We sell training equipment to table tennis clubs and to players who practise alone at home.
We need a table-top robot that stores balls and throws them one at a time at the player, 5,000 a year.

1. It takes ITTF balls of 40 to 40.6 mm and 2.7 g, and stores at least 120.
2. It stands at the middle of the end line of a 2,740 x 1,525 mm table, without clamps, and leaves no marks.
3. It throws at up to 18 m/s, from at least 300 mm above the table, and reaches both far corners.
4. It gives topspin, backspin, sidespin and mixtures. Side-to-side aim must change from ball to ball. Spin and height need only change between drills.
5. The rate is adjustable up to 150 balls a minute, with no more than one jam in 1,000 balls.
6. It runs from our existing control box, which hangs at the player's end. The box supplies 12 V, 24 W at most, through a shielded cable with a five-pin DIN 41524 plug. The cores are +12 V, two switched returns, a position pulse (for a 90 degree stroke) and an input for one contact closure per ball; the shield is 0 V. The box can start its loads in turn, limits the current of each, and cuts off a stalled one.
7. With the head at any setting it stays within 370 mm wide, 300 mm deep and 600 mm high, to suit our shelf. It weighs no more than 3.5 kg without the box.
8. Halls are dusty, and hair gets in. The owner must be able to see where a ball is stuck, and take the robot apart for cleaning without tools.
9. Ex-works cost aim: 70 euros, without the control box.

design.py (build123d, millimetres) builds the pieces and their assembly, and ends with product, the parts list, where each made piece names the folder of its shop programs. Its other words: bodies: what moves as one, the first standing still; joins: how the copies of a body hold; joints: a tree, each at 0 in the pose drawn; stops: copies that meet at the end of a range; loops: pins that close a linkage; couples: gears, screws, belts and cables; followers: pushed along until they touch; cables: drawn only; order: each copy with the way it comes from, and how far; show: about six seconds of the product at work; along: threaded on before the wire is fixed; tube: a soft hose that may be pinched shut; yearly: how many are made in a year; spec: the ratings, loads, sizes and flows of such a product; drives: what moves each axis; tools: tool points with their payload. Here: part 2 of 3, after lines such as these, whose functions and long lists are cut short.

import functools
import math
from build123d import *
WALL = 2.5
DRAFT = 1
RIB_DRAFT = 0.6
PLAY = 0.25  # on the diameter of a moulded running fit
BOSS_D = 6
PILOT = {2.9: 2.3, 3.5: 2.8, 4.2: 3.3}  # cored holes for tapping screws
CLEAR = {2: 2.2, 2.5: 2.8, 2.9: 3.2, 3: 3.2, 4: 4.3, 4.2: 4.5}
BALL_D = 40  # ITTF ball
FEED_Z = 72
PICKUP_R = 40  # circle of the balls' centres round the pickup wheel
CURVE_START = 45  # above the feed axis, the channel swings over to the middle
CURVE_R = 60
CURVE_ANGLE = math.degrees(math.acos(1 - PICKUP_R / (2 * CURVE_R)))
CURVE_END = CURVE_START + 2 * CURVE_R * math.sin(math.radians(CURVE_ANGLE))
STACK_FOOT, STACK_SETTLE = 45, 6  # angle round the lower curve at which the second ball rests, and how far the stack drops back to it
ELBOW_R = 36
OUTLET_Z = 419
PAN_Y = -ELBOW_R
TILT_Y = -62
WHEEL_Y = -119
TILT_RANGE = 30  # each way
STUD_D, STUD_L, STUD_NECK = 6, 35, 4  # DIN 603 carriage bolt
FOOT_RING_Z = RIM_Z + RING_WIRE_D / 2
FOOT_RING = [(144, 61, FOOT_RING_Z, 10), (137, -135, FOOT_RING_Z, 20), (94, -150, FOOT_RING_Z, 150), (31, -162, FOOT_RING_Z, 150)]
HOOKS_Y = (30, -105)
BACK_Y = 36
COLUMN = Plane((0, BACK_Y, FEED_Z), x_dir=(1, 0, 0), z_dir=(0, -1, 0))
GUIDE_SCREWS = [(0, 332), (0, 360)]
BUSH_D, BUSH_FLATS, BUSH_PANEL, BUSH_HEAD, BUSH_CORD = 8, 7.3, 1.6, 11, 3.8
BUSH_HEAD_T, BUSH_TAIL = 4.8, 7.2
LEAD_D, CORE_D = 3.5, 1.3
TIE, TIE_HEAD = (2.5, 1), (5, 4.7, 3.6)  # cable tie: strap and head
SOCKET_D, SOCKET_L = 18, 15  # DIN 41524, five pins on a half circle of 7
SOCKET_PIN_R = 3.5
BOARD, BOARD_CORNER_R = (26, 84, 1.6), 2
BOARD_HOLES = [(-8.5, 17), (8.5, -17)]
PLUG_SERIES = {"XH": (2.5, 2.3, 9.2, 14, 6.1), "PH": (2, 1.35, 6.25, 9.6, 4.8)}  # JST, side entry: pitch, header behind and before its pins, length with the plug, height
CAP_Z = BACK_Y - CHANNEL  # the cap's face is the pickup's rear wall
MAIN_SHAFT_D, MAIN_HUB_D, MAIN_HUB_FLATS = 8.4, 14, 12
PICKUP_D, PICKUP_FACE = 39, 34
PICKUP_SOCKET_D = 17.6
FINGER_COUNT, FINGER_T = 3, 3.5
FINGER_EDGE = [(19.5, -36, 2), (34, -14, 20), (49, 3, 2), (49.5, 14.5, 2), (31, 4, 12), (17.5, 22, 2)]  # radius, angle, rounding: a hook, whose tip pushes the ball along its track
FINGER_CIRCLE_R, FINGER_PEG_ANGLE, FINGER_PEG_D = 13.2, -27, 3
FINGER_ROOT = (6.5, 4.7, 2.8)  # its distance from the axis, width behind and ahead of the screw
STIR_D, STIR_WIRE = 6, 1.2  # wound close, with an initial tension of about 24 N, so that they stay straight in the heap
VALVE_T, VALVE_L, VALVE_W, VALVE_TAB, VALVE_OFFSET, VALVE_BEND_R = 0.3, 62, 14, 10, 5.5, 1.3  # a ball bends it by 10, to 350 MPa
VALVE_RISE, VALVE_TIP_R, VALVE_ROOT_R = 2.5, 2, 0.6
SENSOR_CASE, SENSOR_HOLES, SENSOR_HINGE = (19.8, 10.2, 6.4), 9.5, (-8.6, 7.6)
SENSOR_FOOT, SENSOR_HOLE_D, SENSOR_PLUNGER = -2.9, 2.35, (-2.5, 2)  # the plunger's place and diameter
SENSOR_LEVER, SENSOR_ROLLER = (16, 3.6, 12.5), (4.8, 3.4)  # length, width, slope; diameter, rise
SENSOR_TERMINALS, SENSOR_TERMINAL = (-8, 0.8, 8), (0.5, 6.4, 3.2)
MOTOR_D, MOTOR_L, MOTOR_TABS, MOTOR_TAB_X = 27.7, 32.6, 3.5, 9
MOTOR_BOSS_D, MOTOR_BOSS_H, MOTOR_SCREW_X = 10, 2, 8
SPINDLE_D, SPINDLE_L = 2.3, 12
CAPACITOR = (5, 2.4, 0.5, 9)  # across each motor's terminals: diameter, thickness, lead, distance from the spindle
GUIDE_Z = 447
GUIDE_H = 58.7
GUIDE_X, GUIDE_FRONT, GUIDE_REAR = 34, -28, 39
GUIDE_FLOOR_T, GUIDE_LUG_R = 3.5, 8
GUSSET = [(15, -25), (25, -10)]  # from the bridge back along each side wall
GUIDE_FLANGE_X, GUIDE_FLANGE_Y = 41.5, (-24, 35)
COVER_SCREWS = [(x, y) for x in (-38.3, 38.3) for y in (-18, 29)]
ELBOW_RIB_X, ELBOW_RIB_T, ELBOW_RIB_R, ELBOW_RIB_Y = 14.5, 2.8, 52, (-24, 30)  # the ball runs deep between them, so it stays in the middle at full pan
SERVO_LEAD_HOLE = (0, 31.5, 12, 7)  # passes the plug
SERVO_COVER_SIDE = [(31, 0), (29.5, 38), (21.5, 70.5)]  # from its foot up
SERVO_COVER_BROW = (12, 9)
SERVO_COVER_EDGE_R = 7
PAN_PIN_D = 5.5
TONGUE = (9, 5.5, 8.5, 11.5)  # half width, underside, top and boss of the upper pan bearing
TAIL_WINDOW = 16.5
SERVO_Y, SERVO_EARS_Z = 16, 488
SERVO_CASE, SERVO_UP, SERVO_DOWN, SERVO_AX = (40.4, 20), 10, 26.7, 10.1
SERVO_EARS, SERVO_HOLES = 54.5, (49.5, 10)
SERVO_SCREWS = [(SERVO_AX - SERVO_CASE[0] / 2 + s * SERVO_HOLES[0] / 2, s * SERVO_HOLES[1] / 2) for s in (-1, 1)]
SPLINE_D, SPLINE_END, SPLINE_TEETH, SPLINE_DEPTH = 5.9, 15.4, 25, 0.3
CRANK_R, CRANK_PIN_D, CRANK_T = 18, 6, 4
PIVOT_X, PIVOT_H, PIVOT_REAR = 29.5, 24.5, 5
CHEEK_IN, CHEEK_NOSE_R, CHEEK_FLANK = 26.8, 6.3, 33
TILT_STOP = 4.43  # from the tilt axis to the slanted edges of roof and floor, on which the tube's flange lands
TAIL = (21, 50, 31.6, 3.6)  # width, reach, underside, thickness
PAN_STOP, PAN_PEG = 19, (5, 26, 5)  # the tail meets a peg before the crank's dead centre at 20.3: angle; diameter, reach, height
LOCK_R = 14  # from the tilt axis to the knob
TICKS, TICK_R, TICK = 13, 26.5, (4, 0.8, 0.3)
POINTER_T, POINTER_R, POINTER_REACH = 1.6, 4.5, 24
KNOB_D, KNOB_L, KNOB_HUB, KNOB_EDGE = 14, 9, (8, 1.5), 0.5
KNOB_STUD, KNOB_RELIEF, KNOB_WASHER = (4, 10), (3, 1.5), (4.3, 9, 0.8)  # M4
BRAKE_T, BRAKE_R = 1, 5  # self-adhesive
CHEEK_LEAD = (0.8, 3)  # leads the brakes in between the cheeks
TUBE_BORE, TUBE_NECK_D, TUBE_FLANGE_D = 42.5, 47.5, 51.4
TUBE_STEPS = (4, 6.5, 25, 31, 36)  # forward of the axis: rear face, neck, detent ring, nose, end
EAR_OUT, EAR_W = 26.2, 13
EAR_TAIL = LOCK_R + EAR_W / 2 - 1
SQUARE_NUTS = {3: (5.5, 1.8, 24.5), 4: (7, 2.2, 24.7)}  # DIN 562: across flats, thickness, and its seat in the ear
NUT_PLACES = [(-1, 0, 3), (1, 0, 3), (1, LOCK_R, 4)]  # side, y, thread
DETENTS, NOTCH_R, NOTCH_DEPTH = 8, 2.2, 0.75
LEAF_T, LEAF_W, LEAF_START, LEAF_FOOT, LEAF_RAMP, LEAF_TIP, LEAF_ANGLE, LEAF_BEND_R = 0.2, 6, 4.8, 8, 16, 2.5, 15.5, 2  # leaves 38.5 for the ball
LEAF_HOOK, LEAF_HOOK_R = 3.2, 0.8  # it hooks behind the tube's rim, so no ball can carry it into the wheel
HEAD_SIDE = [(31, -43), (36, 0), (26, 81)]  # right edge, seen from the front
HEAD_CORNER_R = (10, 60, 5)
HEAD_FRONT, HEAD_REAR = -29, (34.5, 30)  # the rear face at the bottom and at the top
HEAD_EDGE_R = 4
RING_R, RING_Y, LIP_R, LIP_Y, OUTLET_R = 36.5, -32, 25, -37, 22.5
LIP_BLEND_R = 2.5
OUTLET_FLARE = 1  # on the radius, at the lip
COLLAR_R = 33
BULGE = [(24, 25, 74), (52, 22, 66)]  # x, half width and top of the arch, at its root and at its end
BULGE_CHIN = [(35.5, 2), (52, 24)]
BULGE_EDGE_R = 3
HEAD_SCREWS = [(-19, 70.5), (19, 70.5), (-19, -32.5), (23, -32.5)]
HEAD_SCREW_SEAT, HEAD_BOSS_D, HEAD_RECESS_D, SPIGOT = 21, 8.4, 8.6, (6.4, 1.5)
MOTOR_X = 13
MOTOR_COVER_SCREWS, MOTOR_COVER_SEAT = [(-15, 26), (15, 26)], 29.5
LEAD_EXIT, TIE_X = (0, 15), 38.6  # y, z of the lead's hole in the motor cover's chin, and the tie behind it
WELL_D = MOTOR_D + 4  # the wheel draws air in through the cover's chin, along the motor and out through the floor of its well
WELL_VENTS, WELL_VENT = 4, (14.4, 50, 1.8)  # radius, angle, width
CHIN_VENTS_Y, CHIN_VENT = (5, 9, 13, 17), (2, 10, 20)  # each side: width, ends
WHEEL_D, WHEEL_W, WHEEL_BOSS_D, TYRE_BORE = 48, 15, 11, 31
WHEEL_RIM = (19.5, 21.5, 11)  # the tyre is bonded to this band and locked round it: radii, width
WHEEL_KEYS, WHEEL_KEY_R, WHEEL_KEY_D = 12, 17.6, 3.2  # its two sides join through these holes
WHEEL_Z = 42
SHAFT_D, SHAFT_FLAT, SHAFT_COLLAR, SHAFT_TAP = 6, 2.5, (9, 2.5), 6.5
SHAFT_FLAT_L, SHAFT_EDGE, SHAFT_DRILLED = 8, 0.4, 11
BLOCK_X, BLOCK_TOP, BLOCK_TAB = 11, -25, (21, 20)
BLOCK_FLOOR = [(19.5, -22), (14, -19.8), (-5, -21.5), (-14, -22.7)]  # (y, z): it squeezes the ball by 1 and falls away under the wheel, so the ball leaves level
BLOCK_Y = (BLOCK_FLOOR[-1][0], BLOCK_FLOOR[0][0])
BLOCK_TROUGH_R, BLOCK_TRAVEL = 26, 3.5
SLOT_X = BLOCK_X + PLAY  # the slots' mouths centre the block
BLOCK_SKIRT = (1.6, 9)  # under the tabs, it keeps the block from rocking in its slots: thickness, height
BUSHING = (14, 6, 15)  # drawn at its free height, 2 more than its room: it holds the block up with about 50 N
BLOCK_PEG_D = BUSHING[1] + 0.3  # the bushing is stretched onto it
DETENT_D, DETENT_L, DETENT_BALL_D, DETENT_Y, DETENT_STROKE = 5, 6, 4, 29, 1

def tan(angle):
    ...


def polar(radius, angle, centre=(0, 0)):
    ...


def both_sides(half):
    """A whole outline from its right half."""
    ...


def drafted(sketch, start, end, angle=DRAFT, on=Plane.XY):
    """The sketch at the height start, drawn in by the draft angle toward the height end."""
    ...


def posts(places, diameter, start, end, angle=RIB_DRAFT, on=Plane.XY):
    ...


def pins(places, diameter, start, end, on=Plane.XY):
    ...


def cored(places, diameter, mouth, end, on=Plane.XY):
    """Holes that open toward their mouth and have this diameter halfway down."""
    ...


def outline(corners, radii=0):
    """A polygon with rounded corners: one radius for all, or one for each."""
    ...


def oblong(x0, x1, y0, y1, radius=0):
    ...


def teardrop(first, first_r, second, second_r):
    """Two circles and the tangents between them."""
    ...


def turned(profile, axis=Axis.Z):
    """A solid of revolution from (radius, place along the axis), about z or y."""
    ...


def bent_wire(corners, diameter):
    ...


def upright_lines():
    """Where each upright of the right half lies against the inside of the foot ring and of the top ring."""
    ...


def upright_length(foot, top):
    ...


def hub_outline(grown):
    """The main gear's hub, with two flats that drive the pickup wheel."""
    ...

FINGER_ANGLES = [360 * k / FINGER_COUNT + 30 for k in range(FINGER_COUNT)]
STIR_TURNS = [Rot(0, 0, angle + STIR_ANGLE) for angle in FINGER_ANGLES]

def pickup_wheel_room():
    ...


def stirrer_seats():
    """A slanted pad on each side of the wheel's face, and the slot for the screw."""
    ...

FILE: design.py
def make_pickup_wheel():
    rear, inside = CAP_Z + 0.5, PICKUP_FACE - WALL
    screws = [polar(FINGER_CIRCLE_R, a) for a in FINGER_ANGLES]
    with BuildPart() as wheel:
        add(posts([(0, 0)], PICKUP_D, rear, PICKUP_FACE))
        add(pickup_wheel_room(), mode=Mode.SUBTRACT)
        add(posts([(0, 0)], PICKUP_SOCKET_D, inside, rear))
        add(drafted(hub_outline(0), rear, inside, RIB_DRAFT), mode=Mode.SUBTRACT)
        add(posts(screws, BOSS_D, inside, inside - 6))
        pads, slot = stirrer_seats()
        add([pad.moved(turn) for turn in STIR_TURNS for pad in pads])
        add([slot.moved(turn) for turn in STIR_TURNS], mode=Mode.SUBTRACT)
        add(cored(screws, PILOT[2.9], PICKUP_FACE, inside - 4.8), mode=Mode.SUBTRACT)
        add(pins([polar(FINGER_CIRCLE_R, a + FINGER_PEG_ANGLE) for a in FINGER_ANGLES], FINGER_PEG_D + 0.1, PICKUP_FACE, inside), mode=Mode.SUBTRACT)
        add(pins([(0, 0)], MAIN_SHAFT_D - 0.2, PICKUP_FACE, inside), mode=Mode.SUBTRACT)
    return wheel.part


def make_pickup_finger():
    inner, behind, ahead = FINGER_ROOT
    shape = outline([(inner, -behind), *(polar(radius, angle) for radius, angle, _ in FINGER_EDGE), (inner, ahead)], [1, *(corner[2] for corner in FINGER_EDGE), 1])
    with BuildPart() as finger:
        add(drafted(shape, 0, FINGER_T))
        add(posts([polar(FINGER_CIRCLE_R, FINGER_PEG_ANGLE)], FINGER_PEG_D, 0, -WALL))
        add(pins([(FINGER_CIRCLE_R, 0)], CLEAR[2.9], 0, FINGER_T), mode=Mode.SUBTRACT)
    return finger.part


def make_stirring_spring(length):
    # The coils are drawn as a plain tube
    with BuildPart() as spring:
        with BuildSketch():
            Circle(STIR_D / 2)
            Circle(STIR_D / 2 - STIR_WIRE, mode=Mode.SUBTRACT)
        extrude(amount=length)
    return spring.part


def make_check_valve_spring():
    """A tab under the screw, and a leaf that stands up from it, lies against the fence and runs along x into the channel."""
    half, top, back = VALVE_TAB / 2, VALVE_RISE + VALVE_W, -VALVE_OFFSET - VALVE_T
    leaf = [(-half, VALVE_BEND_R + VALVE_T), (half, VALVE_BEND_R + VALVE_T), (half, VALVE_RISE), (VALVE_L, VALVE_RISE), (VALVE_L, top), (-half, top)]
    with BuildPart() as spring:
        with BuildSketch(Plane.YZ.offset(-half)):
            add(outline([(half, 0), (back, 0), (back, VALVE_RISE), (-VALVE_OFFSET, VALVE_RISE), (-VALVE_OFFSET, VALVE_T), (half, VALVE_T)], [0, VALVE_BEND_R + VALVE_T, 0, 0, VALVE_BEND_R, 0]))
        extrude(amount=VALVE_TAB)
        add(drafted(outline(leaf, [0, 0, VALVE_ROOT_R, VALVE_TIP_R, VALVE_TIP_R, 0]), VALVE_OFFSET, -back, 0, Plane.XZ))
        add(pins([(0, 0)], CLEAR[2.9], 0, VALVE_T), mode=Mode.SUBTRACT)
    return spring.part


def make_board():
    with BuildPart() as board:
        with BuildSketch():
            RectangleRounded(*BOARD[:2], BOARD_CORNER_R)
            with Locations(*BOARD_HOLES):
                Circle(CLEAR[2.9] / 2, mode=Mode.SUBTRACT)
        extrude(amount=BOARD[2])
    return board.part


# ---------------------------------------------------------------- Upper guide and pan

def guide_flange():
    with BuildSketch() as flange:
        add(oblong(-GUIDE_X, GUIDE_X, GUIDE_FRONT, GUIDE_REAR, 3))
        add(oblong(-GUIDE_FLANGE_X, GUIDE_FLANGE_X, *GUIDE_FLANGE_Y, 4))
    return flange.sketch


def upper_guide_body(front):
    return drafted(outline([(-GUIDE_X, front), (GUIDE_X, front), (GUIDE_X, GUIDE_REAR), (-GUIDE_X, GUIDE_REAR)], [0, 0, 3, 3]), 0, -GUIDE_H, RIB_DRAFT)


GUIDE_HOLES = [(x, y + FEED_Z - GUIDE_Z) for x, y in GUIDE_SCREWS]
GUIDE_SCREW_Y = GUIDE_REAR - 0.7


def make_upper_guide():
    floor, lug_top = GUIDE_FLOOR_T - GUIDE_H, OUTLET_Z - PIVOT_H - 0.1 - GUIDE_Z
    inside = GUIDE_X - WALL + 0.1
    with BuildPart() as guide:
        add(upper_guide_body(GUIDE_FRONT - 5))
        split(bisect_by=Plane((0, GUIDE_FRONT, 0), z_dir=(0, 1, -tan(RIB_DRAFT))))
        add(drafted(guide_flange(), 0, -WALL, 0))
        add(drafted(oblong(-inside, inside, GUIDE_FRONT - 10, GUIDE_REAR - WALL + 0.1, 0.8), 0, -GUIDE_H, RIB_DRAFT), mode=Mode.SUBTRACT)
        edge = inside + 1
        bridge = both_sides([*GUSSET, (edge, GUSSET[-1][1]), (edge, GUIDE_FRONT - 0.5), (GUIDE_LUG_R, PAN_Y - GUIDE_LUG_R)])
        add(drafted(outline(bridge, [8 * (y < PAN_Y) for _, y in bridge]), -GUIDE_H, floor))  # bridge with the lower pan bearing
        add(posts([(0, PAN_Y)], PAN_PIN_D + 5, floor, lug_top))
        add(cored([(0, PAN_Y)], PAN_PIN_D + PLAY, lug_top, -GUIDE_H), mode=Mode.SUBTRACT)
        add(posts(COVER_SCREWS, BOSS_D, -WALL, -11))
        add(cored(COVER_SCREWS, PILOT[2.9], 0, -9.5), mode=Mode.SUBTRACT)
        add(pins(GUIDE_HOLES, CLEAR[2.9], -GUIDE_REAR, -BACK_Y, Plane.XZ), mode=Mode.SUBTRACT)
        add(pins(GUIDE_HOLES, BOSS_D + 1, -GUIDE_REAR - 1, -GUIDE_SCREW_Y, Plane.XZ), mode=Mode.SUBTRACT)
    return guide.part


def make_guide_cover():
    centre, (front, rear) = (PAN_Y, OUTLET_Z - ELBOW_R - GUIDE_Z), ELBOW_RIB_Y
    x, y, width, length = SERVO_LEAD_HOLE
    peg_d, reach, peg_h = PAN_PEG
    peg_x, peg_y = polar((TAIL[0] + peg_d) / 2 - reach * tan(RIB_DRAFT), -PAN_STOP, polar(reach, 90 - PAN_STOP, (0, PAN_Y)))
    with BuildPart() as cover:
        for side in (-1, 1):  # the two ribs along which the balls turn forward
            add(drafted(oblong(side * ELBOW_RIB_X - ELBOW_RIB_T / 2, side * ELBOW_RIB_X + ELBOW_RIB_T / 2, front, rear), 0, centre[1] + 6, RIB_DRAFT))
        add(pins([centre], 2 * ELBOW_RIB_R, -GUIDE_X, GUIDE_X, Plane.YZ), mode=Mode.SUBTRACT)
        extrude(guide_flange(), WALL)
        add(posts([(-peg_x, peg_y), (peg_x, peg_y)], peg_d, WALL, WALL + peg_h))
        add(pins(COVER_SCREWS, CLEAR[2.9], 0, WALL), mode=Mode.SUBTRACT)
        extrude(oblong(x - width / 2, x + width / 2, y - length / 2, y + length / 2, 2), WALL, mode=Mode.SUBTRACT)
    return cover.part


@functools.cache
def servo_cover_body(inset):
    top = SERVO_COVER_SIDE[-1][1] - inset
    lean, (brow_y, brow_z) = top * tan(DRAFT), SERVO_COVER_BROW
    side = [(x - inset, min(z, top)) for x, z in SERVO_COVER_SIDE]
    profile = [(GUIDE_FRONT + inset, 0), (GUIDE_REAR - inset, 0), (GUIDE_REAR - inset - lean, top + 1), (GUIDE_FRONT + brow_y + 0.6 * inset + 1.3, top + 1), (GUIDE_FRONT + inset + lean, top - brow_z + 0.6 * inset)]
    with BuildPart() as body:
        add(drafted(outline(both_sides(side), [0, 60, 0, 0, 60, 0]), -50, 50, 0, Plane.XZ))
        add(drafted(outline(profile), -50, 50, 0, Plane.YZ), mode=Mode.INTERSECT)
        fillet(body.edges().filter_by(lambda e: e.bounding_box().size.Z > 0.01 or e.center().Z > top - brow_z - 1), SERVO_COVER_EDGE_R - inset)
    return body.part


SERVO_COVER_Z = GUIDE_Z + WALL
SERVO_AT = Location((0, SERVO_Y, SERVO_EARS_Z), (0, 0, 90)) * Rot(180, 0, 0)
SERVO_BOSSES = [(y, SERVO_Y + x) for x, y in SERVO_SCREWS]


def make_servo_cover():
    half, under, top, boss_top = TONGUE
    ears, roof = SERVO_EARS_Z - SERVO_COVER_Z, SERVO_COVER_SIDE[-1][1]
    with BuildPart() as cover:
        add(servo_cover_body(0))
        extrude(oblong(-GUIDE_FLANGE_X, GUIDE_FLANGE_X, *GUIDE_FLANGE_Y, 4), WALL)
        add(drafted(outline([(-half, GUIDE_FRONT + 2), (-half, PAN_Y - 7), (half, PAN_Y - 7), (half, GUIDE_FRONT + 2)], [0, 7, 7, 0]), under, top))  # upper pan bearing
        add(posts([(0, PAN_Y)], PAN_PIN_D + 5, top, boss_top))
        add(servo_cover_body(WALL), mode=Mode.SUBTRACT)
        add(posts(SERVO_BOSSES, BOSS_D + 1.2, roof, ears) & servo_cover_body(1))
        add(posts(SERVO_BOSSES, PILOT[3.5] + 0.15, ears, roof) & servo_cover_body(WALL), mode=Mode.SUBTRACT)
        add(drafted(oblong(-TAIL_WINDOW, TAIL_WINDOW, GUIDE_FRONT - 2, GUIDE_FRONT + 5), 0, under, 3), mode=Mode.SUBTRACT)
        add(cored([(0, PAN_Y)], PAN_PIN_D + PLAY, boss_top, under), mode=Mode.SUBTRACT)
        add(pins(COVER_SCREWS, CLEAR[2.9], 0, WALL), mode=Mode.SUBTRACT)
    return cover.part


def spline_outline(grown):
    """The servo's teeth; one points along x."""
    return outline([polar(SPLINE_D / 2 + grown - SPLINE_DEPTH * (k % 2), 180 * k / SPLINE_TEETH) for k in range(2 * SPLINE_TEETH)])


def make_drive_pin():
    """Origin at the end of the servo's spline; the pin hangs down into the pivot guide's tail."""
    low, pin = OUTLET_Z + TAIL[2] - (SERVO_EARS_Z - SPLINE_END), (0, -CRANK_R)
    with BuildPart() as crank:
        add(drafted(teardrop((0, 0), SPLINE_D / 2 + 2.6, pin, CRANK_PIN_D / 2 + 2), -2, CRANK_T - 2))
        add(posts([(0, 0)], SPLINE_D + 4.6, 0, 3.3))
        add(posts([pin], CRANK_PIN_D + 0.4, -2, low))
        add(posts([pin], 3.2, CRANK_T - 2, low + 2), mode=Mode.SUBTRACT)
        add(drafted(spline_outline(0.02).rotate(Axis.Z, 90), 0, 3.3, 0), mode=Mode.SUBTRACT)
        add(pins([(0, 0)], CLEAR[3], -2, 0), mode=Mode.SUBTRACT)
    return crank.part


TILT_AT = (TILT_Y - PAN_Y, 0)


def pivot_guide_room(end):
    """The way for the balls, which opens from the pan axis toward the end."""
    grown = abs(end) * tan(RIB_DRAFT)
    return drafted(oblong(-CHEEK_IN - grown, CHEEK_IN + grown, WALL - PIVOT_H - grown, PIVOT_H - WALL + grown), -end, 0, RIB_DRAFT, Plane.XZ)


def cheek_lead_in():
    (depth, length), tip = CHEEK_LEAD, TILT_AT[0] - CHEEK_NOSE_R
    inner = CHEEK_IN - (tip + length) * tan(RIB_DRAFT)
    return drafted(outline(both_sides([(inner + 2 * depth, tip - length), (inner, tip + length)])), -LOCK_R, LOCK_R, 0)


def make_pivot_guide():
    width, reach, under, thick = TAIL
    nose = TILT_AT[0] - CHEEK_NOSE_R / math.cos(math.radians(CHEEK_FLANK))
    shoulder = nose + PIVOT_H * tan(CHEEK_FLANK)
    edge = lambda y: PIVOT_H - abs(y) * tan(DRAFT)
    half = [(PIVOT_REAR, edge(PIVOT_REAR)), (0, PIVOT_H), (shoulder, edge(shoulder))]
    with BuildPart() as guide:
        add(drafted(outline([*half, (nose, 0), *((y, -z) for y, z in reversed(half))], [0, 0, 2, CHEEK_NOSE_R, 2, 0, 0]), -PIVOT_X, PIVOT_X, 0, Plane.YZ))
        for end in (PIVOT_REAR, nose):
            add(pivot_guide_room(end), mode=Mode.SUBTRACT)
        add(cheek_lead_in(), mode=Mode.SUBTRACT)
        between_cheeks = CHEEK_IN - nose * tan(RIB_DRAFT)
        stop = lambda z: (TILT_AT[0] + abs(z) * tan(TILT_RANGE) - TILT_STOP / math.cos(math.radians(TILT_RANGE)), z)
        swing = drafted(outline([(nose, -PIVOT_H), stop(-PIVOT_H), stop(0), stop(PIVOT_H), (nose, PIVOT_H)]), -PIVOT_X, PIVOT_X, 0, Plane.YZ)
        add(swing & drafted(oblong(-between_cheeks, between_cheeks, -2 * PIVOT_H, 2 * PIVOT_H), -nose, 0, RIB_DRAFT, Plane.XZ), mode=Mode.SUBTRACT)
        for end in (-5, reach):  # the tail, which the drive pin swings
            add(drafted(oblong(-width / 2, width / 2, under, under + thick), 0, -end, RIB_DRAFT, Plane.XZ))
        for x, end in ((x, end) for x in (1.6 - width / 2, 0, width / 2 - 1.6) for end in (-5, 3.5)):  # webs between roof and tail
            add(drafted(oblong(x - 1.3, x + 1.3, PIVOT_H - 1, under + 1), 0, -end, RIB_DRAFT, Plane.XZ))
        for end in (-1.5, 1.5):
            add(drafted(oblong(-width / 2 + 0.5, width / 2 - 0.5, PIVOT_H - 1, under + 1), 0, -end, RIB_DRAFT, Plane.XZ))
        fork = (CRANK_PIN_D + PLAY) / 2 + 0.15
        add(drafted(oblong(-fork, fork, under - 2, under + thick + 2), -reach, -(SERVO_Y - CRANK_R - PAN_Y - CRANK_PIN_D), RIB_DRAFT, Plane.XZ), mode=Mode.SUBTRACT)
        add(turned([(0, under + 1), (PAN_PIN_D / 2, under + 1), (PAN_PIN_D / 2, under + 10), (PAN_PIN_D / 2 - 0.5, under + 10.5), (0, under + 10.5)]))  # the two pan pins
        add(turned([(0, 1 - PIVOT_H), (PAN_PIN_D / 2, 1 - PIVOT_H), (PAN_PIN_D / 2, -PIVOT_H - 5.3), (PAN_PIN_D / 2 - 0.5, -PIVOT_H - 5.8), (0, -PIVOT_H - 5.8)]))
        add(pins([TILT_AT], CLEAR[3], -PIVOT_X, PIVOT_X, Plane.YZ), mode=Mode.SUBTRACT)
        with BuildSketch(Plane.YZ.offset(PIVOT_X)):  # the knob's slot, longer than the tilt needs
            SlotArc(Edge.make_three_point_arc(*(polar(LOCK_R, a, TILT_AT) for a in (-TILT_RANGE - 2, 0, TILT_RANGE + 2))), CLEAR[4] + 0.1)
        extrude(amount=-2 * WALL, mode=Mode.SUBTRACT)
        with BuildSketch(Plane.YZ.offset(PIVOT_X)):  # tilt scale
            with Locations(TILT_AT):
                with PolarLocations(TICK_R, TICKS, -TILT_RANGE, 2 * TILT_RANGE, endpoint=True):
                    Rectangle(*TICK[:2])
        extrude(amount=-TICK[2], mode=Mode.SUBTRACT)
    return guide.part


def make_pointer():
    with BuildPart() as pointer:
        with BuildSketch():
            add(teardrop((0, 0), POINTER_R, (LOCK_R, 0), POINTER_R))
            add(teardrop((LOCK_R, 0), POINTER_R, (POINTER_REACH - 0.5, 0), 0.5))
            Circle(CLEAR[3] / 2, mode=Mode.SUBTRACT)
            with Locations((LOCK_R, 0)):
                Circle(CLEAR[4] / 2, mode=Mode.SUBTRACT)
        extrude(amount=POINTER_T)
    return pointer.part


def make_tube_brake():
    with BuildPart() as brake:
        with BuildSketch():
            add(teardrop((0, 0), BRAKE_R, (LOCK_R, 0), BRAKE_R))
            Circle(CLEAR[3] / 2, mode=Mode.SUBTRACT)
            with Locations((LOCK_R, 0)):
                Circle(CLEAR[4] / 2, mode=Mode.SUBTRACT)
        extrude(amount=BRAKE_T)
    return brake.part


def make_tilt_knob():
    """The rim is knurled, the stud threaded M4."""
    (hub_d, hub_l), (stud_d, stud_l), (relief_d, relief_l), r, edge = KNOB_HUB, KNOB_STUD, KNOB_RELIEF, KNOB_D / 2, KNOB_EDGE
    stud = [(0, -stud_l), (stud_d / 2 - edge, -stud_l), (stud_d / 2, edge - stud_l), (stud_d / 2, -relief_l), (relief_d / 2, -relief_l), (relief_d / 2, 0)]
    return turned([*stud, (hub_d / 2, 0), (hub_d / 2, hub_l), (r - edge, hub_l), (r, hub_l + edge), (r, KNOB_L - edge), (r - edge, KNOB_L), (0, KNOB_L)])


def tube_bore():
    rear, *_, end = TUBE_STEPS
    return turned([(0, LOCK_R + EAR_W), (TUBE_BORE / 2 + (LOCK_R + EAR_W + end) * tan(RIB_DRAFT), LOCK_R + EAR_W), (TUBE_BORE / 2, -end), (0, -end)], Axis.Y)


LEAF_FLOOR = -TUBE_BORE / 2 - 0.6

def nut_slot(side, y, thread_d):
    """Open to the rear. The nut slides in behind two lips, up to the slot's end."""
    flats, thick, seat = SQUARE_NUTS[thread_d]
    half, gap = flats / 2 + 0.05, CLEAR[thread_d] / 2 + 0.1
    section = [(18, gap), (seat - thick - 0.1, gap), (seat - thick - 0.1, half), (seat, half)]
    return drafted(outline([(side * x, z) for x, z in section] + [(side * x, -z) for x, z in reversed(section)]), half - y, -EAR_TAIL - 1, -0.5, Plane.XZ)


def screw_hole(side, y, thread_d):
    return pins([(y, 0)], CLEAR[thread_d], side * (SQUARE_NUTS[thread_d][2] - 1), side * EAR_OUT, Plane.YZ)


def make_discharge_tube():
    rear, neck, ring, nose, end = TUBE_STEPS
    flange, waist, tail = TUBE_FLANGE_D / 2, TUBE_NECK_D / 2, EAR_TAIL
    with BuildPart() as tube:
        add(turned([(0, -rear), (flange, -rear - 0.5), (flange, -neck + 0.05), (waist, -neck), (waist, -ring), (flange - 0.2, -ring - 0.05), (flange - 0.26, -nose), (waist - 0.4, -nose), (waist - 0.5, -end), (0, -end)], Axis.Y))
        for side in (-1, 1):  # ears
            ear = outline([(0.05 - neck, -EAR_W / 2), (tail, -EAR_W / 2 + 0.5), (tail, EAR_W / 2 - 0.5), (0.05 - neck, EAR_W / 2)], [0, 4, 4, 0])
            add(drafted(ear, side * 19, side * EAR_OUT, 0, Plane.YZ))
        add(tube_bore(), mode=Mode.SUBTRACT)
        for place in NUT_PLACES:
            add([nut_slot(*place), screw_hole(*place)], mode=Mode.SUBTRACT)
        notches = [polar(flange - 0.2 - NOTCH_DEPTH + NOTCH_R, 360 * k / DETENTS) for k in range(DETENTS)]
        add(posts(notches, 2 * NOTCH_R + 0.06, nose, ring + 0.8, RIB_DRAFT, Plane.XZ), mode=Mode.SUBTRACT)
        add(drafted(oblong(-LEAF_W / 2 - 0.4, LEAF_W / 2 + 0.4, LEAF_FLOOR, LEAF_FLOOR + 3), rear, LEAF_START + LEAF_FOOT + 3, RIB_DRAFT, Plane.XZ), mode=Mode.SUBTRACT)  # flat and recess for the discharge spring
        recess = outline([(1 - rear, LEAF_FLOOR + 0.2), (-LEAF_START - 1.2, LEAF_FLOOR + 0.2), (-LEAF_START, LEAF_FLOOR - 1), (-LEAF_START, -flange - 1), (1 - rear, -flange - 1)])
        add(drafted(recess, -LEAF_W / 2 - 0.2, LEAF_W / 2 + 0.2, 0, Plane.YZ), mode=Mode.SUBTRACT)
    return tube.part


def make_discharge_spring():
    """A hook and a foot that are glued down, a ramp up into the ball's way, and a tip that falls again."""
    crest = polar(LEAF_RAMP, LEAF_ANGLE, (LEAF_FOOT, 0))
    under = [(0, -LEAF_HOOK), (0, 0), (LEAF_FOOT, 0), crest, polar(LEAF_TIP, -LEAF_ANGLE, crest)]
    over = [(-LEAF_T, -LEAF_HOOK), (-LEAF_T, LEAF_T), (LEAF_FOOT - LEAF_T * tan(LEAF_ANGLE / 2), LEAF_T), (crest[0], crest[1] + LEAF_T / math.cos(math.radians(LEAF_ANGLE))), polar(LEAF_T, 90 - LEAF_ANGLE, under[-1])]
    radii = [0, LEAF_HOOK_R, LEAF_BEND_R + LEAF_T, LEAF_BEND_R, 0, 0, LEAF_BEND_R + LEAF_T, LEAF_BEND_R, LEAF_HOOK_R + LEAF_T, 0]
    with BuildPart() as spring:
        add(drafted(outline(under + over[::-1], radii), -LEAF_W / 2, LEAF_W / 2, 0, Plane.XZ))
    return spring.part


# ---------------------------------------------------------------- Head

@functools.cache
def head_body(inset):
    """The right half of the head's case."""
    (low_x, low), (wide_x, _), (top_x, top) = HEAD_SIDE
    corners = [(0, low + inset), (low_x - inset, low + inset + low_x * tan(DRAFT)), (wide_x - inset, 0), (top_x - 0.9 * inset, top - inset - top_x * tan(DRAFT)), (0, top - inset)]
    with BuildPart() as body:
        add(drafted(outline(corners, [0, *(r - inset for r in HEAD_CORNER_R), 0]), -60, 60, 0, Plane.XZ))
        split(bisect_by=Plane((0, HEAD_FRONT + inset, 0), z_dir=(-tan(DRAFT), 1, 0)))
        split(bisect_by=Plane((0, HEAD_REAR[0] - inset, low), z_dir=(-tan(DRAFT), -1, (HEAD_REAR[1] - HEAD_REAR[0]) / (top - low))))
        ends = body.faces().sort_by(Axis.Y)
        fillet([e for face in (ends[0], ends[-1]) for e in face.edges() if e.center().X > 0.1], HEAD_EDGE_R - inset)
    return body.part


@functools.cache
def bulge(inset):
    """The arch over the motor, and its twin on the left."""
    (root_x, root_z), (knee_x, knee_z) = BULGE_CHIN
    with BuildPart() as body:
        (x0, half0, top0), (x1, half1, top1) = BULGE
        for x in (x0 - 3 * inset, x1 - inset):
            part = (x - x0) / (x1 - x0)
            half, top = half0 + part * (half1 - half0) - inset, top0 + part * (top1 - top0) - inset
            with BuildSketch(Plane.YZ.offset(x)):
                with BuildLine():
                    arch = ThreePointArc((half, top - half), (0, top), (-half, top - half))
                    Polyline(arch @ 1, (-half, -30), (half, -30), arch @ 0)
                make_face()
        loft(ruled=True)
        split(bisect_by=Plane((root_x, 0, root_z), z_dir=(root_z - knee_z, 0, knee_x - root_x)).offset(inset))
        if inset < BULGE_EDGE_R - 1:
            faces = [body.faces().sort_by(Axis.X)[-1], body.faces().filter_by(lambda f: f.normal_at().X > 0.5 and f.normal_at().Z < -0.3)[0]]
            fillet([e for face in faces for e in face.edges() if e.bounding_box().size.Z > 1], BULGE_EDGE_R - inset)
    return body.part


SIDE_FACE = Plane((HEAD_SIDE[1][0], 0, 0), z_dir=(HEAD_SIDE[2][1] - HEAD_SIDE[2][0] * tan(DRAFT), 0, HEAD_SIDE[1][0] - HEAD_SIDE[2][0]))
TUBE_AT = TILT_Y - WHEEL_Y  # the tilt axis, behind the wheel
BLOCK_LOW = BLOCK_TOP - WALL


@functools.cache
def head_shell():
    """What the two halves share: case, outlet ring, collar on the tube, slot for the block and screw bosses."""
    rear, front, bearing = TUBE_AT - TUBE_STEPS[1] - 0.15, TUBE_AT - TUBE_STEPS[2] + 0.2, (TUBE_NECK_D + PLAY) / 2
    slot_y, slot_low = BLOCK_TAB[1] / 2 + 0.2, BLOCK_LOW - BLOCK_SKIRT[1] - BLOCK_TRAVEL
    with BuildPart() as shell:
        add(head_body(0))
        add(turned([(0, HEAD_FRONT + 6), (RING_R - 5, HEAD_FRONT + 5), (RING_R, HEAD_FRONT + 3), (RING_R, RING_Y + 0.6), (RING_R - 0.8, RING_Y), (LIP_R + 0.6, RING_Y - 1), (LIP_R, LIP_Y + 0.5), (LIP_R - 0.6, LIP_Y), (0, LIP_Y - 1)], Axis.Y))
        fillet(shell.edges().filter_by(GeomType.CIRCLE).sort_by(lambda e: abs(e.arc_center.Y - RING_Y + 1))[0], LIP_BLEND_R)
        add(turned([(0, 20), (COLLAR_R, 20), (COLLAR_R, rear - 2), (COLLAR_R - 1.5, rear - 0.5), (bearing, rear), (0, rear)], Axis.Y))
        split(bisect_by=Plane.YZ)
        add(head_body(WALL), mode=Mode.SUBTRACT)
        add(turned([(0, HEAD_FRONT + 4), (RING_R - 3.2, HEAD_FRONT + 3.5), (RING_R - 3.2, RING_Y + WALL + 0.2), (OUTLET_R, RING_Y + WALL - 0.8), (OUTLET_R + OUTLET_FLARE, LIP_Y), (OUTLET_R + OUTLET_FLARE, LIP_Y - 2), (0, LIP_Y - 2)], Axis.Y), mode=Mode.SUBTRACT)
        add(turned([(0, 15), (COLLAR_R - WALL, 16), (COLLAR_R - WALL, front - 0.25), (bearing, front), (bearing, front + WALL), (COLLAR_R - WALL, front + WALL + 0.3), (COLLAR_R - WALL, rear - WALL - 0.5), (bearing, rear - WALL), (bearing, rear + 1), (0, rear + 1)], Axis.Y), mode=Mode.SUBTRACT)
        split(bisect_by=Plane.YZ)
        add(drafted(oblong(-slot_y - 2, slot_y + 2, slot_low - 2, BLOCK_TOP + 2.3, 1), HEAD_SIDE[1][0], SLOT_X, RIB_DRAFT, Plane.YZ) & head_body(1))
        add(drafted(oblong(-slot_y, slot_y, slot_low, BLOCK_TOP + 0.1), SLOT_X, HEAD_SIDE[1][0], RIB_DRAFT, Plane.YZ) & head_body(WALL - 0.2), mode=Mode.SUBTRACT)
        add(posts(HEAD_SCREWS, HEAD_BOSS_D + 0.6, HEAD_SIDE[1][0], 0, RIB_DRAFT, Plane.YZ) & head_body(1))
    return shell.part


def motor_well():
    return posts([(0, WHEEL_Z)], WELL_D, HEAD_SIDE[1][0], MOTOR_X, DRAFT, Plane.YZ)


def screw_recesses():
    return posts(HEAD_SCREWS, HEAD_RECESS_D + 0.3, HEAD_SIDE[1][0], HEAD_SCREW_SEAT, RIB_DRAFT, Plane.YZ)


def make_right_housing():
    wide = HEAD_SIDE[1][0]
    with BuildPart() as housing:
        add(head_shell())
        add(posts([(0, WHEEL_Z)], WELL_D + 2 * WALL, wide, MOTOR_X - WALL, DRAFT, Plane.YZ) & head_body(1))
        add(posts(HEAD_SCREWS, HEAD_RECESS_D + 3, wide, HEAD_SCREW_SEAT - WALL, RIB_DRAFT, Plane.YZ) & head_body(1))
        add(posts(MOTOR_COVER_SCREWS, BOSS_D + 1, wide, MOTOR_COVER_SEAT, DRAFT, Plane.YZ) & head_body(1))
        add(posts(HEAD_SCREWS, SPIGOT[0], 0, -SPIGOT[1], 3, Plane.YZ))
        add(motor_well(), mode=Mode.SUBTRACT)
        add(screw_recesses(), mode=Mode.SUBTRACT)
        add(cored(HEAD_SCREWS, CLEAR[4.2] + 0.1, HEAD_SCREW_SEAT, -SPIGOT[1], Plane.YZ), mode=Mode.SUBTRACT)
        add(pins([(0, WHEEL_Z)], MOTOR_BOSS_D + 0.1, MOTOR_X - WALL, MOTOR_X, Plane.YZ), mode=Mode.SUBTRACT)
        add(pins([(s * MOTOR_SCREW_X, WHEEL_Z) for s in (-1, 1)], CLEAR[2.5], MOTOR_X - WALL, MOTOR_X, Plane.YZ), mode=Mode.SUBTRACT)
        add(pins(MOTOR_COVER_SCREWS, CLEAR[2.9], MOTOR_COVER_SEAT, wide, Plane.YZ), mode=Mode.SUBTRACT)
        radius, angle, width = WELL_VENT
        with BuildSketch(Plane.YZ.offset(MOTOR_X)):
            with Locations((0, WHEEL_Z)):
                with PolarLocations(0, WELL_VENTS, 45):
                    SlotArc(Edge.make_three_point_arc(*(polar(radius, a) for a in (-angle / 2, 0, angle / 2))), width)
        extrude(amount=-WALL, mode=Mode.SUBTRACT)
    return housing.part


DETENT_NOSE = TUBE_FLANGE_D / 2 + 0.05


def make_left_housing():
    with BuildPart() as housing:
        add(bulge(0))
        split(bisect_by=SIDE_FACE.offset(-1))
        add(head_shell())
        add(bulge(WALL).split(SIDE_FACE.offset(-WALL - 0.5)), mode=Mode.SUBTRACT)
        add(posts([(DETENT_Y, 0)], DETENT_D + 3.6, HEAD_SIDE[1][0], DETENT_NOSE + 0.3, RIB_DRAFT, Plane.YZ) & head_body(1))
        add(pins([(DETENT_Y, 0)], DETENT_D + 0.1, 0, DETENT_NOSE + DETENT_L, Plane.YZ), mode=Mode.SUBTRACT)
        add(posts(HEAD_SCREWS, PILOT[4.2] + 0.15, 0, HEAD_SIDE[1][0], RIB_DRAFT, Plane.YZ) & head_body(WALL), mode=Mode.SUBTRACT)
        add(posts(HEAD_SCREWS, SPIGOT[0] + 0.1, 0, SPIGOT[1] + 0.2, 3, Plane.YZ), mode=Mode.SUBTRACT)
        mirror(about=Plane.YZ, mode=Mode.REPLACE)
    return housing.part


def make_motor_cover():
    with BuildPart() as cover:
        add(bulge(0))
        add(bulge(WALL), mode=Mode.SUBTRACT)
        add(posts(MOTOR_COVER_SCREWS, BOSS_D + 0.2, BULGE[1][0] - 1, MOTOR_COVER_SEAT, RIB_DRAFT, Plane.YZ))
        add(cored(MOTOR_COVER_SCREWS, PILOT[2.9], MOTOR_COVER_SEAT, BULGE[1][0] - 4, Plane.YZ), mode=Mode.SUBTRACT)
        add(pins([LEAD_EXIT], LEAD_D + 0.1, MOTOR_COVER_SEAT, BULGE[1][0], Plane.YZ), mode=Mode.SUBTRACT)
        width, low, high = CHIN_VENT
        for y in (side * y for y in CHIN_VENTS_Y for side in (-1, 1)):
            add(drafted(oblong(y - width / 2, y + width / 2, low, high, width / 2 - 0.1), BULGE[1][0], MOTOR_COVER_SEAT, 0, Plane.YZ), mode=Mode.SUBTRACT)
        split(bisect_by=SIDE_FACE)
    return cover.part


SHAFT_L, SHAFT_BORE = WHEEL_W - 0.2, SPINDLE_D - 0.02


def make_throw_shaft():
    """Pressed on the motor's spindle; the free end is tapped M3, right-hand, which each ball's kick tightens. Origin on the collar's face, the wheel lies toward +z."""
    (collar_d, collar_l), r = SHAFT_COLLAR, SHAFT_D / 2
    bore = SHAFT_BORE / 2
    with BuildPart() as shaft:
        add(turned([(bore, -collar_l), (collar_d / 2, -collar_l), (collar_d / 2, 0), (r, 0), (r, SHAFT_L - SHAFT_EDGE), (r - SHAFT_EDGE, SHAFT_L), (1.5, SHAFT_L), (1.5, SHAFT_L - SHAFT_TAP), (1.25, SHAFT_L - SHAFT_TAP), (1.25, SHAFT_L - SHAFT_DRILLED), (bore, SHAFT_L - SHAFT_DRILLED)]))
        add(drafted(oblong(SHAFT_FLAT, SHAFT_D, -SHAFT_D, SHAFT_D), SHAFT_L - SHAFT_FLAT_L, SHAFT_L, 0), mode=Mode.SUBTRACT)
    return shaft.part


def make_wheel_hub():
    half, boss, web, (inner, outer, band_w) = WHEEL_W / 2, WHEEL_BOSS_D / 2, WALL / 2, WHEEL_RIM
    side = [(boss - 0.2, half), (boss, web), (inner, web), (inner + 0.1, band_w / 2), (outer - 0.5, band_w / 2), (outer - 0.1, band_w / 2 - 0.4)]
    with BuildPart() as hub:
        add(turned([(0, half), *side, (outer, 0), *((r, -z) for r, z in reversed(side)), (0, -half)]))
        with PolarLocations(WHEEL_KEY_R, WHEEL_KEYS):
            Cylinder(WHEEL_KEY_D / 2, WALL, mode=Mode.SUBTRACT)
        with BuildSketch(Plane.XY.offset(half)):
            Circle(SHAFT_D / 2 + 0.03)
            with Locations((SHAFT_FLAT + 0.03 + SHAFT_D / 2, 0)):
                Rectangle(SHAFT_D, SHAFT_D, mode=Mode.SUBTRACT)
        extrude(amount=-half, mode=Mode.SUBTRACT)
        add(pins([(0, 0)], SHAFT_D + 0.06, 0, -half), mode=Mode.SUBTRACT)
    return hub.part


def make_wheel_tyre():
    with BuildPart() as tyre:
        Cylinder(WHEEL_D / 2, WHEEL_W)
        fillet(tyre.edges().filter_by(GeomType.CIRCLE), 1)
        Cylinder(TYRE_BORE / 2, WHEEL_W, mode=Mode.SUBTRACT)
        add(make_wheel_hub(), mode=Mode.SUBTRACT)
    return tyre.part


def make_friction_block():
    (reach, width), (thick, height) = BLOCK_TAB, BLOCK_SKIRT
    tabs = oblong(-reach, reach, -width / 2, width / 2, 2)
    with BuildPart() as block:
        with BuildSketch(Plane.XY.offset(BLOCK_TOP)):
            add(oblong(-BLOCK_X, BLOCK_X, *BLOCK_Y, 1.5))
            add(tabs)
        extrude(amount=-WALL)
        add(drafted(tabs, BLOCK_LOW, BLOCK_LOW - height, RIB_DRAFT))
        add(drafted(oblong(thick - reach, reach - thick, thick - width / 2, width / 2 - thick, 0.8), BLOCK_LOW - height, BLOCK_LOW, RIB_DRAFT), mode=Mode.SUBTRACT)
        add(posts([(0, 0)], BLOCK_PEG_D, BLOCK_LOW, BLOCK_LOW - height))
        add(posts([(0, 0)], BLOCK_PEG_D - 2 * thick, BLOCK_LOW - height, BLOCK_LOW), mode=Mode.SUBTRACT)
    return block.part


def make_block_face():
    """A trough that centres the ball, with a ramp where it comes in."""
    with BuildPart() as face:
        add(drafted(oblong(-BLOCK_X, BLOCK_X, *BLOCK_Y, 1.5), BLOCK_TOP, 2 - BALL_D / 2))
        for y, z in BLOCK_FLOOR:
            with BuildSketch(Plane.XZ.offset(-y)):
                with Locations((0, z + BLOCK_TROUGH_R)):
                    Circle(BLOCK_TROUGH_R)
        loft(ruled=True, mode=Mode.SUBTRACT)
    return face.part


def make_block_bushing():
    outer, inner, height = BUSHING
    return turned([(inner / 2, 0), (outer / 2, 0), (outer / 2, height), (inner / 2, height)])


# ---------------------------------------------------------------- Bought parts

def make_ball():
    # A thin shell of 2.7 g, drawn solid
    with BuildPart() as ball:
        Sphere(BALL_D / 2)
    return ball.part


def pan_head(diameter, length, head_d, head_h, pointed):
    r, tip = diameter / 2, 0.8 * diameter if pointed else 0.12 * diameter
    with BuildPart() as screw:
        add(turned([(0, -length), (0.2 * r if pointed else r - tip, -length), (r, tip - length), (r, 0), (head_d / 2, 0), (head_d / 2, 0.5 * head_h), (0.32 * head_d, head_h), (0, head_h)]))
        with Locations((0, 0, head_h)):  # cross recess
            Box(0.55 * head_d, 0.13 * head_d, head_h, mode=Mode.SUBTRACT)
            Box(0.13 * head_d, 0.55 * head_d, head_h, mode=Mode.SUBTRACT)
    return screw.part


def make_tapping_screw(diameter, length):
    return pan_head(diameter, length, 1.9 * diameter, 0.83 * diameter, True)


def make_machine_screw(diameter, length):
    return pan_head(diameter, length, *{2: (4, 1.6), 2.5: (5, 2.1), 3: (5.6, 2.4)}[diameter], False)


def make_sensor_nut():
    with BuildPart() as nut:
        with BuildSketch():
            RegularPolygon(2, 6, major_radius=False)
            Circle(1, mode=Mode.SUBTRACT)
        extrude(amount=1.6)
    return nut.part


def make_square_nut(thread_d):
    flats, thick, _ = SQUARE_NUTS[thread_d]
    with BuildPart() as nut:
        with BuildSketch():
            Rectangle(flats, flats)
            Circle(thread_d / 2, mode=Mode.SUBTRACT)
        extrude(amount=thick)
    return nut.part


def make_washer(bore, outside, thick):
    return turned([(bore / 2, 0), (outside / 2, 0), (outside / 2, thick), (bore / 2, thick)])


def make_stud():
    head_r, head_h, neck = 8, 3.5, STUD_NECK
    dome = (head_r**2 + head_h**2) / (2 * head_h)
    with BuildPart() as bolt:
        with Locations((0, 0, head_h - dome)):
            Sphere(dome)
        split(bisect_by=Plane.XY)
        Box(STUD_D, STUD_D, neck, align=(Align.CENTER, Align.CENTER, Align.MAX))
        add(pins([(0, 0)], STUD_D, -neck, -STUD_L))
    return bolt.part


def make_wing_nut():
    with BuildPart() as nut:
        add(drafted(outline(both_sides([(4, 2.8), (11.5, 7.2), (15, 13.8), (10.2, 15.6), (4, 7.8)]), [0, 3, 2, 2, 0, 0, 2, 2, 3, 0]), -1.2, 1.2, 0, Plane.XZ))
        add(turned([(0, 0), (6, 0), (4.8, 7.8), (0, 7.8)]))
        Cylinder(STUD_D / 2, 32, mode=Mode.SUBTRACT)
    return nut.part


def make_motor():
    cap = 5.5
    with BuildPart() as motor:
        add(pins([(0, 0)], MOTOR_D, 0, cap - MOTOR_L))
        fillet(motor.faces().sort_by(Axis.Z)[-1].edges(), 0.9)
        add(pins([(0, 0)], MOTOR_D - 1, cap - MOTOR_L, -MOTOR_L))  # brush cap
        add(pins([(0, 0)], MOTOR_BOSS_D, MOTOR_BOSS_H, -MOTOR_L - 2))  # bearing bosses
        Cylinder(SPINDLE_D / 2 + 0.02, 3 * MOTOR_L, mode=Mode.SUBTRACT)
        with Locations(*[(s * MOTOR_TAB_X, 0, -MOTOR_L) for s in (-1, 1)]):
            Box(0.4, 2.8, 2 * MOTOR_TABS)  # terminals
        add(pins([(s * MOTOR_SCREW_X, 0) for s in (-1, 1)], 2.5, 0, -3.5), mode=Mode.SUBTRACT)
    return motor.part


def make_spindle():
    # The feed motor's is knurled where the pinion sits; drawn plain
    return turned([(0, -MOTOR_L - 2), (SPINDLE_D / 2, -MOTOR_L - 2), (SPINDLE_D / 2, SPINDLE_L - 0.3), (SPINDLE_D / 2 - 0.3, SPINDLE_L), (0, SPINDLE_L)])


def make_capacitor():
    """A ceramic disc on the motor's brush cap, with a lead along each terminal."""
    disc_d, thick, lead_d, away = CAPACITOR
    x = MOTOR_TAB_X + 0.2 + lead_d / 2
    with BuildPart() as capacitor:
        with Locations((0, -away, 0)):
            Cylinder(disc_d / 2, thick)
        fillet(capacitor.edges().filter_by(GeomType.CIRCLE), thick / 3)
        add(bent_wire(both_sides([(x, 1, 0, 0), (x, -away, 0, 2)]), lead_d))
    return capacitor.part


def make_servo():
    (length, width), middle, collar = SERVO_CASE, SERVO_AX - SERVO_CASE[0] / 2, SERVO_UP + 1.6
    with BuildPart() as case:
        add(drafted(oblong(SERVO_AX - length, SERVO_AX, -width / 2, width / 2, 1), -SERVO_DOWN, SERVO_UP, 0))
        with BuildSketch():
            with Locations((middle, 0)):
                RectangleRounded(SERVO_EARS, width, 1.6)
                with GridLocations(*SERVO_HOLES, 2, 2):
                    Circle(2.2, mode=Mode.SUBTRACT)
        extrude(amount=WALL)
        add(pins([(0, 0)], 13, SERVO_UP, collar))
        add(pins([(-8, 0)], 10, SERVO_UP, collar))
        add(pins([(0, 0)], SPLINE_D + 0.2, collar, collar - 2), mode=Mode.SUBTRACT)
    return case.part


def make_servo_output():
    low = SERVO_UP - 0.4
    with BuildPart() as output:
        add(drafted(spline_outline(0), low, SPLINE_END, 0))
        add(pins([(0, 0)], 3, low + 1, SPLINE_END), mode=Mode.SUBTRACT)
    return output.part


def make_sensor():
    (length, height, thick), (plunger_x, plunger_d) = SENSOR_CASE, SENSOR_PLUNGER
    middle = SENSOR_FOOT + height / 2
    with BuildPart() as case:
        with Locations((0, middle, thick / 2)):
            Box(*SENSOR_CASE)
        chamfer(case.edges().filter_by(Axis.Z), 0.4)
        add(pins([(s * SENSOR_HOLES / 2, 0) for s in (-1, 1)], SENSOR_HOLE_D, 0, thick), mode=Mode.SUBTRACT)
        with Locations((plunger_x, SENSOR_FOOT + height - 1.4, thick / 2)):
            Box(plunger_d + 0.9, 2.8, plunger_d + 0.1, mode=Mode.SUBTRACT)  # the plunger's guide
        with Locations((*SENSOR_HINGE, thick / 2)):
            Cylinder(0.65, SENSOR_LEVER[1] + 0.2, mode=Mode.SUBTRACT)  # groove for the lever's hinge
        with BuildSketch(Plane.XY.offset(thick - 1.2)):
            with Locations((0, middle)):
                Rectangle(length, height)
                Rectangle(length - 0.4, height - 0.4, mode=Mode.SUBTRACT)
        extrude(amount=0.15, mode=Mode.SUBTRACT)  # joint of case and cover
    return case.part


def make_sensor_terminals():
    length, middle = SENSOR_TERMINAL[1], SENSOR_CASE[2] / 2
    with BuildPart() as tabs:
        with Locations(*[(x, SENSOR_FOOT - length / 2, middle) for x in SENSOR_TERMINALS]):
            Box(*SENSOR_TERMINAL)
        with Locations(*[Location((x, SENSOR_FOOT - length + 2.2, middle), (0, 90, 0)) for x in SENSOR_TERMINALS]):
            Cylinder(0.8, 2, mode=Mode.SUBTRACT)  # solder eyes
    return tabs.part


def make_sensor_lever():
    (reach, wide, slope), (roller_d, rise), (plunger_x, plunger_d) = SENSOR_LEVER, SENSOR_ROLLER, SENSOR_PLUNGER
    foot, top = SENSOR_FOOT + SENSOR_CASE[1] - 1, (plunger_x - SENSOR_HINGE[0]) * tan(slope) + SENSOR_HINGE[1] - 0.1
    with BuildPart() as lever:
        with Locations(Location((*SENSOR_HINGE, SENSOR_CASE[2] / 2), (0, 0, slope))):
            Cylinder(0.6, wide)
            with Locations((reach / 2, 0, 0)):
                Box(reach, 0.3, wide)
            with Locations(*[(reach, rise / 2 + 0.3, s * (wide / 2 - 0.15)) for s in (-1, 1)]):
                Box(2, rise + 0.9, 0.3)  # ears
            with Locations((reach, rise, 0)):
                Cylinder(roller_d / 2, wide - 0.6)
                Cylinder(0.6, wide + 0.4)
        with Locations(Location((plunger_x, (top + foot) / 2, SENSOR_CASE[2] / 2), (90, 0, 0))):
            Cylinder(plunger_d / 2, top - foot)  # the plunger, which follows the lever
    return lever.part


def make_socket():
    """Five-pin DIN socket, soldered upright on the board."""
    # Its solder pins are left out
    with BuildPart() as socket:
        add(pins([(0, 0)], SOCKET_D, 0, SOCKET_L))
        add(turned([(5.9, 5), (6.9, 5), (6.9, SOCKET_L), (5.9, SOCKET_L)]), mode=Mode.SUBTRACT)
        add(pins([polar(SOCKET_PIN_R, -45 * k) for k in range(5)], 1.5, SOCKET_L, 6), mode=Mode.SUBTRACT)
        add(drafted(oblong(-1.3, 1.3, 4.4, 6.2), SOCKET_L, 5, 0), mode=Mode.SUBTRACT)  # key
    return socket.part


def make_plug(poles, series):
    """A side-entry header with its keyed plug; the wires leave toward -y."""
    # Only the header is soldered, and the plug pulls out; they are drawn as one
    pitch, behind, before, length, height = PLUG_SERIES[series]
    half = (poles + 1) * pitch / 2
    with BuildPart() as plug:
        extrude(oblong(-half, half, -before, behind), height)
        add(drafted(oblong(0.9 - half, half - 0.9, behind - length, -before), 1, height - 0.9, 0))
    return plug.part


def make_lead_bush():
    neck = BUSH_PANEL + 0.1
    with BuildPart() as bush:
        add(turned([(0, -BUSH_TAIL), (BUSH_D / 2 - 0.9, -BUSH_TAIL), (BUSH_D / 2 + 0.5, -neck), (BUSH_D / 2 - 0.1, -neck), (BUSH_D / 2 - 0.1, 0), (0, 0)]))
        Box(2 * BUSH_D, BUSH_FLATS - 0.2, 4 * BUSH_TAIL, mode=Mode.INTERSECT)
        with BuildSketch():
            Circle(BUSH_HEAD / 2)
            Rectangle(BUSH_HEAD, BUSH_FLATS + 2.4, mode=Mode.INTERSECT)
        extrude(amount=BUSH_HEAD_T)
        fillet(bush.faces().sort_by(Axis.Z)[-1].edges(), 0.8)
        add(pins([(0, 0)], BUSH_CORD, -BUSH_TAIL, BUSH_HEAD_T), mode=Mode.SUBTRACT)
        for y, z in ((0.5, -BUSH_TAIL), (-0.5, -0.35 * BUSH_TAIL), (0.5, 0.4 * BUSH_HEAD_T)):  # the ridges between these bend and grip the lead
            add(pins([(0, y)], BUSH_CORD, z, z + 0.4 * BUSH_TAIL), mode=Mode.SUBTRACT)
        Box(2 * BUSH_D, 0.3, BUSH_TAIL, align=(Align.CENTER, Align.CENTER, Align.MAX), mode=Mode.SUBTRACT)  # split between the halves
        Box(BUSH_HEAD, 0.3, BUSH_HEAD_T, align=(Align.MAX, Align.CENTER, Align.MIN), mode=Mode.SUBTRACT)
    return bush.part


def make_lead_tie():
    """Drawn tight round the head's lead, which runs along y."""
    (width, thick), r = TIE, LEAD_D / 2
    with BuildPart() as tie:
        with Locations((-r - thick / 2, 0, -r - TIE_HEAD[2] / 2)):
            Box(*TIE_HEAD)
            fillet(tie.edges().filter_by(Axis.Z), TIE_HEAD[0] / 5)
            fillet(tie.faces().sort_by(Axis.Z)[0].edges(), thick / 3)
            Box(2 * thick, width + 0.6, TIE_HEAD[2], mode=Mode.SUBTRACT)  # the slot for the tail
            Box(thick, width, TIE_HEAD[2])  # the tail, cut flush
        with BuildSketch(Plane.XZ):
            Circle(r + thick)
            Rectangle(r + thick, r + thick, align=Align.MAX)
            Circle(r, mode=Mode.SUBTRACT)
            Rectangle(r, r, align=Align.MAX, mode=Mode.SUBTRACT)
        extrude(amount=width / 2, both=True)
    return tie.part


def make_detent():
    r = DETENT_BALL_D / 2 + 0.03
    return turned([(r, 0), (DETENT_D / 2, 0), (DETENT_D / 2, -DETENT_L), (0, -DETENT_L), (0, 1 - DETENT_L), (r, 1 - DETENT_L)])


def make_detent_ball():
    with BuildPart() as ball:
        Sphere(DETENT_BALL_D / 2)
    return ball.part


# ---------------------------------------------------------------- Places

BODY = COLUMN.location
TILT = Pos(0, TILT_Y, OUTLET_Z)
HEAD = Pos(0, WHEEL_Y, OUTLET_Z)
FLIP = Rot(180, 0, 0)
UPRIGHT_LENGTHS = sorted({upright_length(*line) for line in upright_lines()})


def facing(side, x, y=0, z=0):
    """On an axis across the robot, its z pointing to that side."""
    return Plane((x, y, z), x_dir=(0, 1, 0), z_dir=(side, 0, 0)).location


def upright_places(length):
    """The uprights of both halves that are cut to this length."""
    lines = [(a, b) for a, b in upright_lines() if upright_length(a, b) == length]
    on = lambda side, point: (side * point.X, point.Y, point.Z)
    return [Plane(on(side, (a + b) / 2), z_dir=on(side, b - a)).location for a, b in lines for side in (1, -1)]


def hook_places():
    (rear_x, rear_y, *_), (front_x, front_y, *_) = FOOT_RING[:2]
    slope = (rear_x - front_x) / (rear_y - front_y)
    turn = -math.degrees(math.atan(slope))
    return [Location((side * (rear_x - slope * (rear_y - y)), y, FOOT_RING_Z), (0, 0, turn if side > 0 else 180 - turn)) for y in HOOKS_Y for side in (1, -1)]


def stack():
    """The balls in the channel between two feed strokes, from the one that waits in the tube downward."""
    # The lowest, which lies on the check valve spring where the fingers sweep, is left out
    pitch, elbow = BALL_D + 0.1, (PAN_Y, OUTLET_Z - ELBOW_R)
    first, second = (PICKUP_R - CURVE_R, CURVE_START), (CURVE_R, CURVE_END)
    steps = [k / 3000 for k in range(3001)]
    bend = [polar(CURVE_R, STACK_FOOT + t * (CURVE_ANGLE - STACK_FOOT), first) for t in steps] + [polar(CURVE_R, 180 + (1 - t) * CURVE_ANGLE, second) for t in steps]
    path = [(x, 0, FEED_Z + y) for x, y in bend] + [(0, 0, FEED_Z + CURVE_END + t * (elbow[1] - FEED_Z - CURVE_END)) for t in steps] + [(0, *polar(ELBOW_R, 90 * t, elbow)) for t in steps]
    balls = path[:1]
    for point in path:
        if math.dist(point, balls[-1]) >= pitch:
            balls.append(point)
    return [(0, balls[-1][1] - pitch - STACK_SETTLE, OUTLET_Z), *balls[::-1]]


HEAP = [  # the balls that lie in bucket and basket, from the floor up
    (44.2, -46.6, 52), (10.2, -123.6, 60.9), (-55.1, -81.5, 61.7), (-46.2, -120.5, 65.2), (-73.6, -46.6, 68.9), (70.3, -82.3, 70.4),
    (49, -120.5, 71.5), (-79.1, -106.1, 83.2), (83.4, -114.1, 91.1), (-16.1, -125.2, 91.3), (-67.6, -71.5, 99.9), (45.9, -89.6, 101.4),
    (91.8, -77.7, 106), (20.6, -126.1, 107.7), (-52.3, -122.4, 108.3), (63.8, -50.3, 114.5), (-94, -112.9, 119.9), (58.2, -122.2, 121.3), (14.6, -80.9, 125.2),
    (-51.3, -46.6, 126.8), (-97, -73.6, 127.2), (96.1, -111.7, 129.2), (-10.9, -114.3, 129.6), (98, -36.2, 129.9), (-25.3, -76.9, 130.3), (-62.1, -92.8, 133.6),
    (66.3, -85.7, 136), (32, -46.6, 138.6), (-102.2, -38.1, 145.1), (28, -128.5, 147.1), (-44.8, -126.3, 147.6), (101.4, -71.3, 149), (-7.1, -46.6, 149.2),
    (96, -2.6, 152), (69.1, -46.5, 156.1), (-72.4, -62.1, 157.4), (-82.9, -119.1, 158), (65.8, -123.5, 160.7), (-2.6, -91.3, 161.4), (-90.1, 2.9, 162),
    (36.1, -80.8, 162), (-104, -85.7, 164.8), (-7.3, -131, 166), (-42, -86.2, 167.8), (103.7, -112.5, 168.9), (107, -37.1, 169.3), (-39.5, -46.6, 174.4),
    (73.5, -86.9, 175.4), (-75.9, -29.7, 180.8), (36.7, -46.6, 183.1), (74.6, -14.3, 183.9), (84.5, 24.6, 184), (34.5, -114.3, 184.2), (-84.6, 35.1, 186.1),
    (-53.4, -130.3, 186.6), (-111.8, -46.4, 187), (110.6, -77.5, 187.5), (114.1, -2.2, 187.8), (-108.1, -117.5, 189.2), (-74.1, -96.1, 189.7), (-2.8, -46.6, 190.6),
    (-116.6, -6.6, 190.7), (121.5, 37.4, 193.1), (-123.8, 32.7, 194.4), (-19.6, -105.8, 194.8), (80.2, -52.5, 195.1), (82.3, -134.7, 195.6), (13.4, -82.8, 197.3),
    (-63.8, 3.6, 199.7), (10.4, -142.1, 200.2), (-122.8, -82.3, 201.8), (118.7, -120.6, 205.2), (-40.6, -72.1, 205.3), (120.6, -36.9, 207.1), (51.8, -77.7, 207.9),
    (-81.6, -61.7, 209), (56.9, 10.9, 209.8), (-27.6, -148.8, 211.3), (86.2, -98.1, 211.9), (-83.1, -138.8, 212.2), (-52.5, -34.3, 213.1), (47.9, -142.9, 214.7),
    (53.8, -29.1, 215), (-90.1, -21, 217.3), (-50.8, -108.2, 220), (88.9, -10.6, 221.3), (-93.9, 18.7, 221.6), (85, 38.4, 221.7), (22, -52.5, 222.2),
    (127.7, -85.9, 223.1), (30.4, -107.9, 223.6), (-127.5, -115.2, 224.3), (127.6, -0.9, 225.6), (-91.9, -96.7, 225.7), (-123, -42.5, 225.7), (-17.3, -46.6, 228),
    (-11.2, -86.3, 228.8), (-127.7, -1.6, 229), (97, -61, 230.5), (124.2, 38.4, 233.1), (-4.2, -125.5, 234.1), (93.1, -135.8, 234.4), (-55.5, 19.9, 235.4),
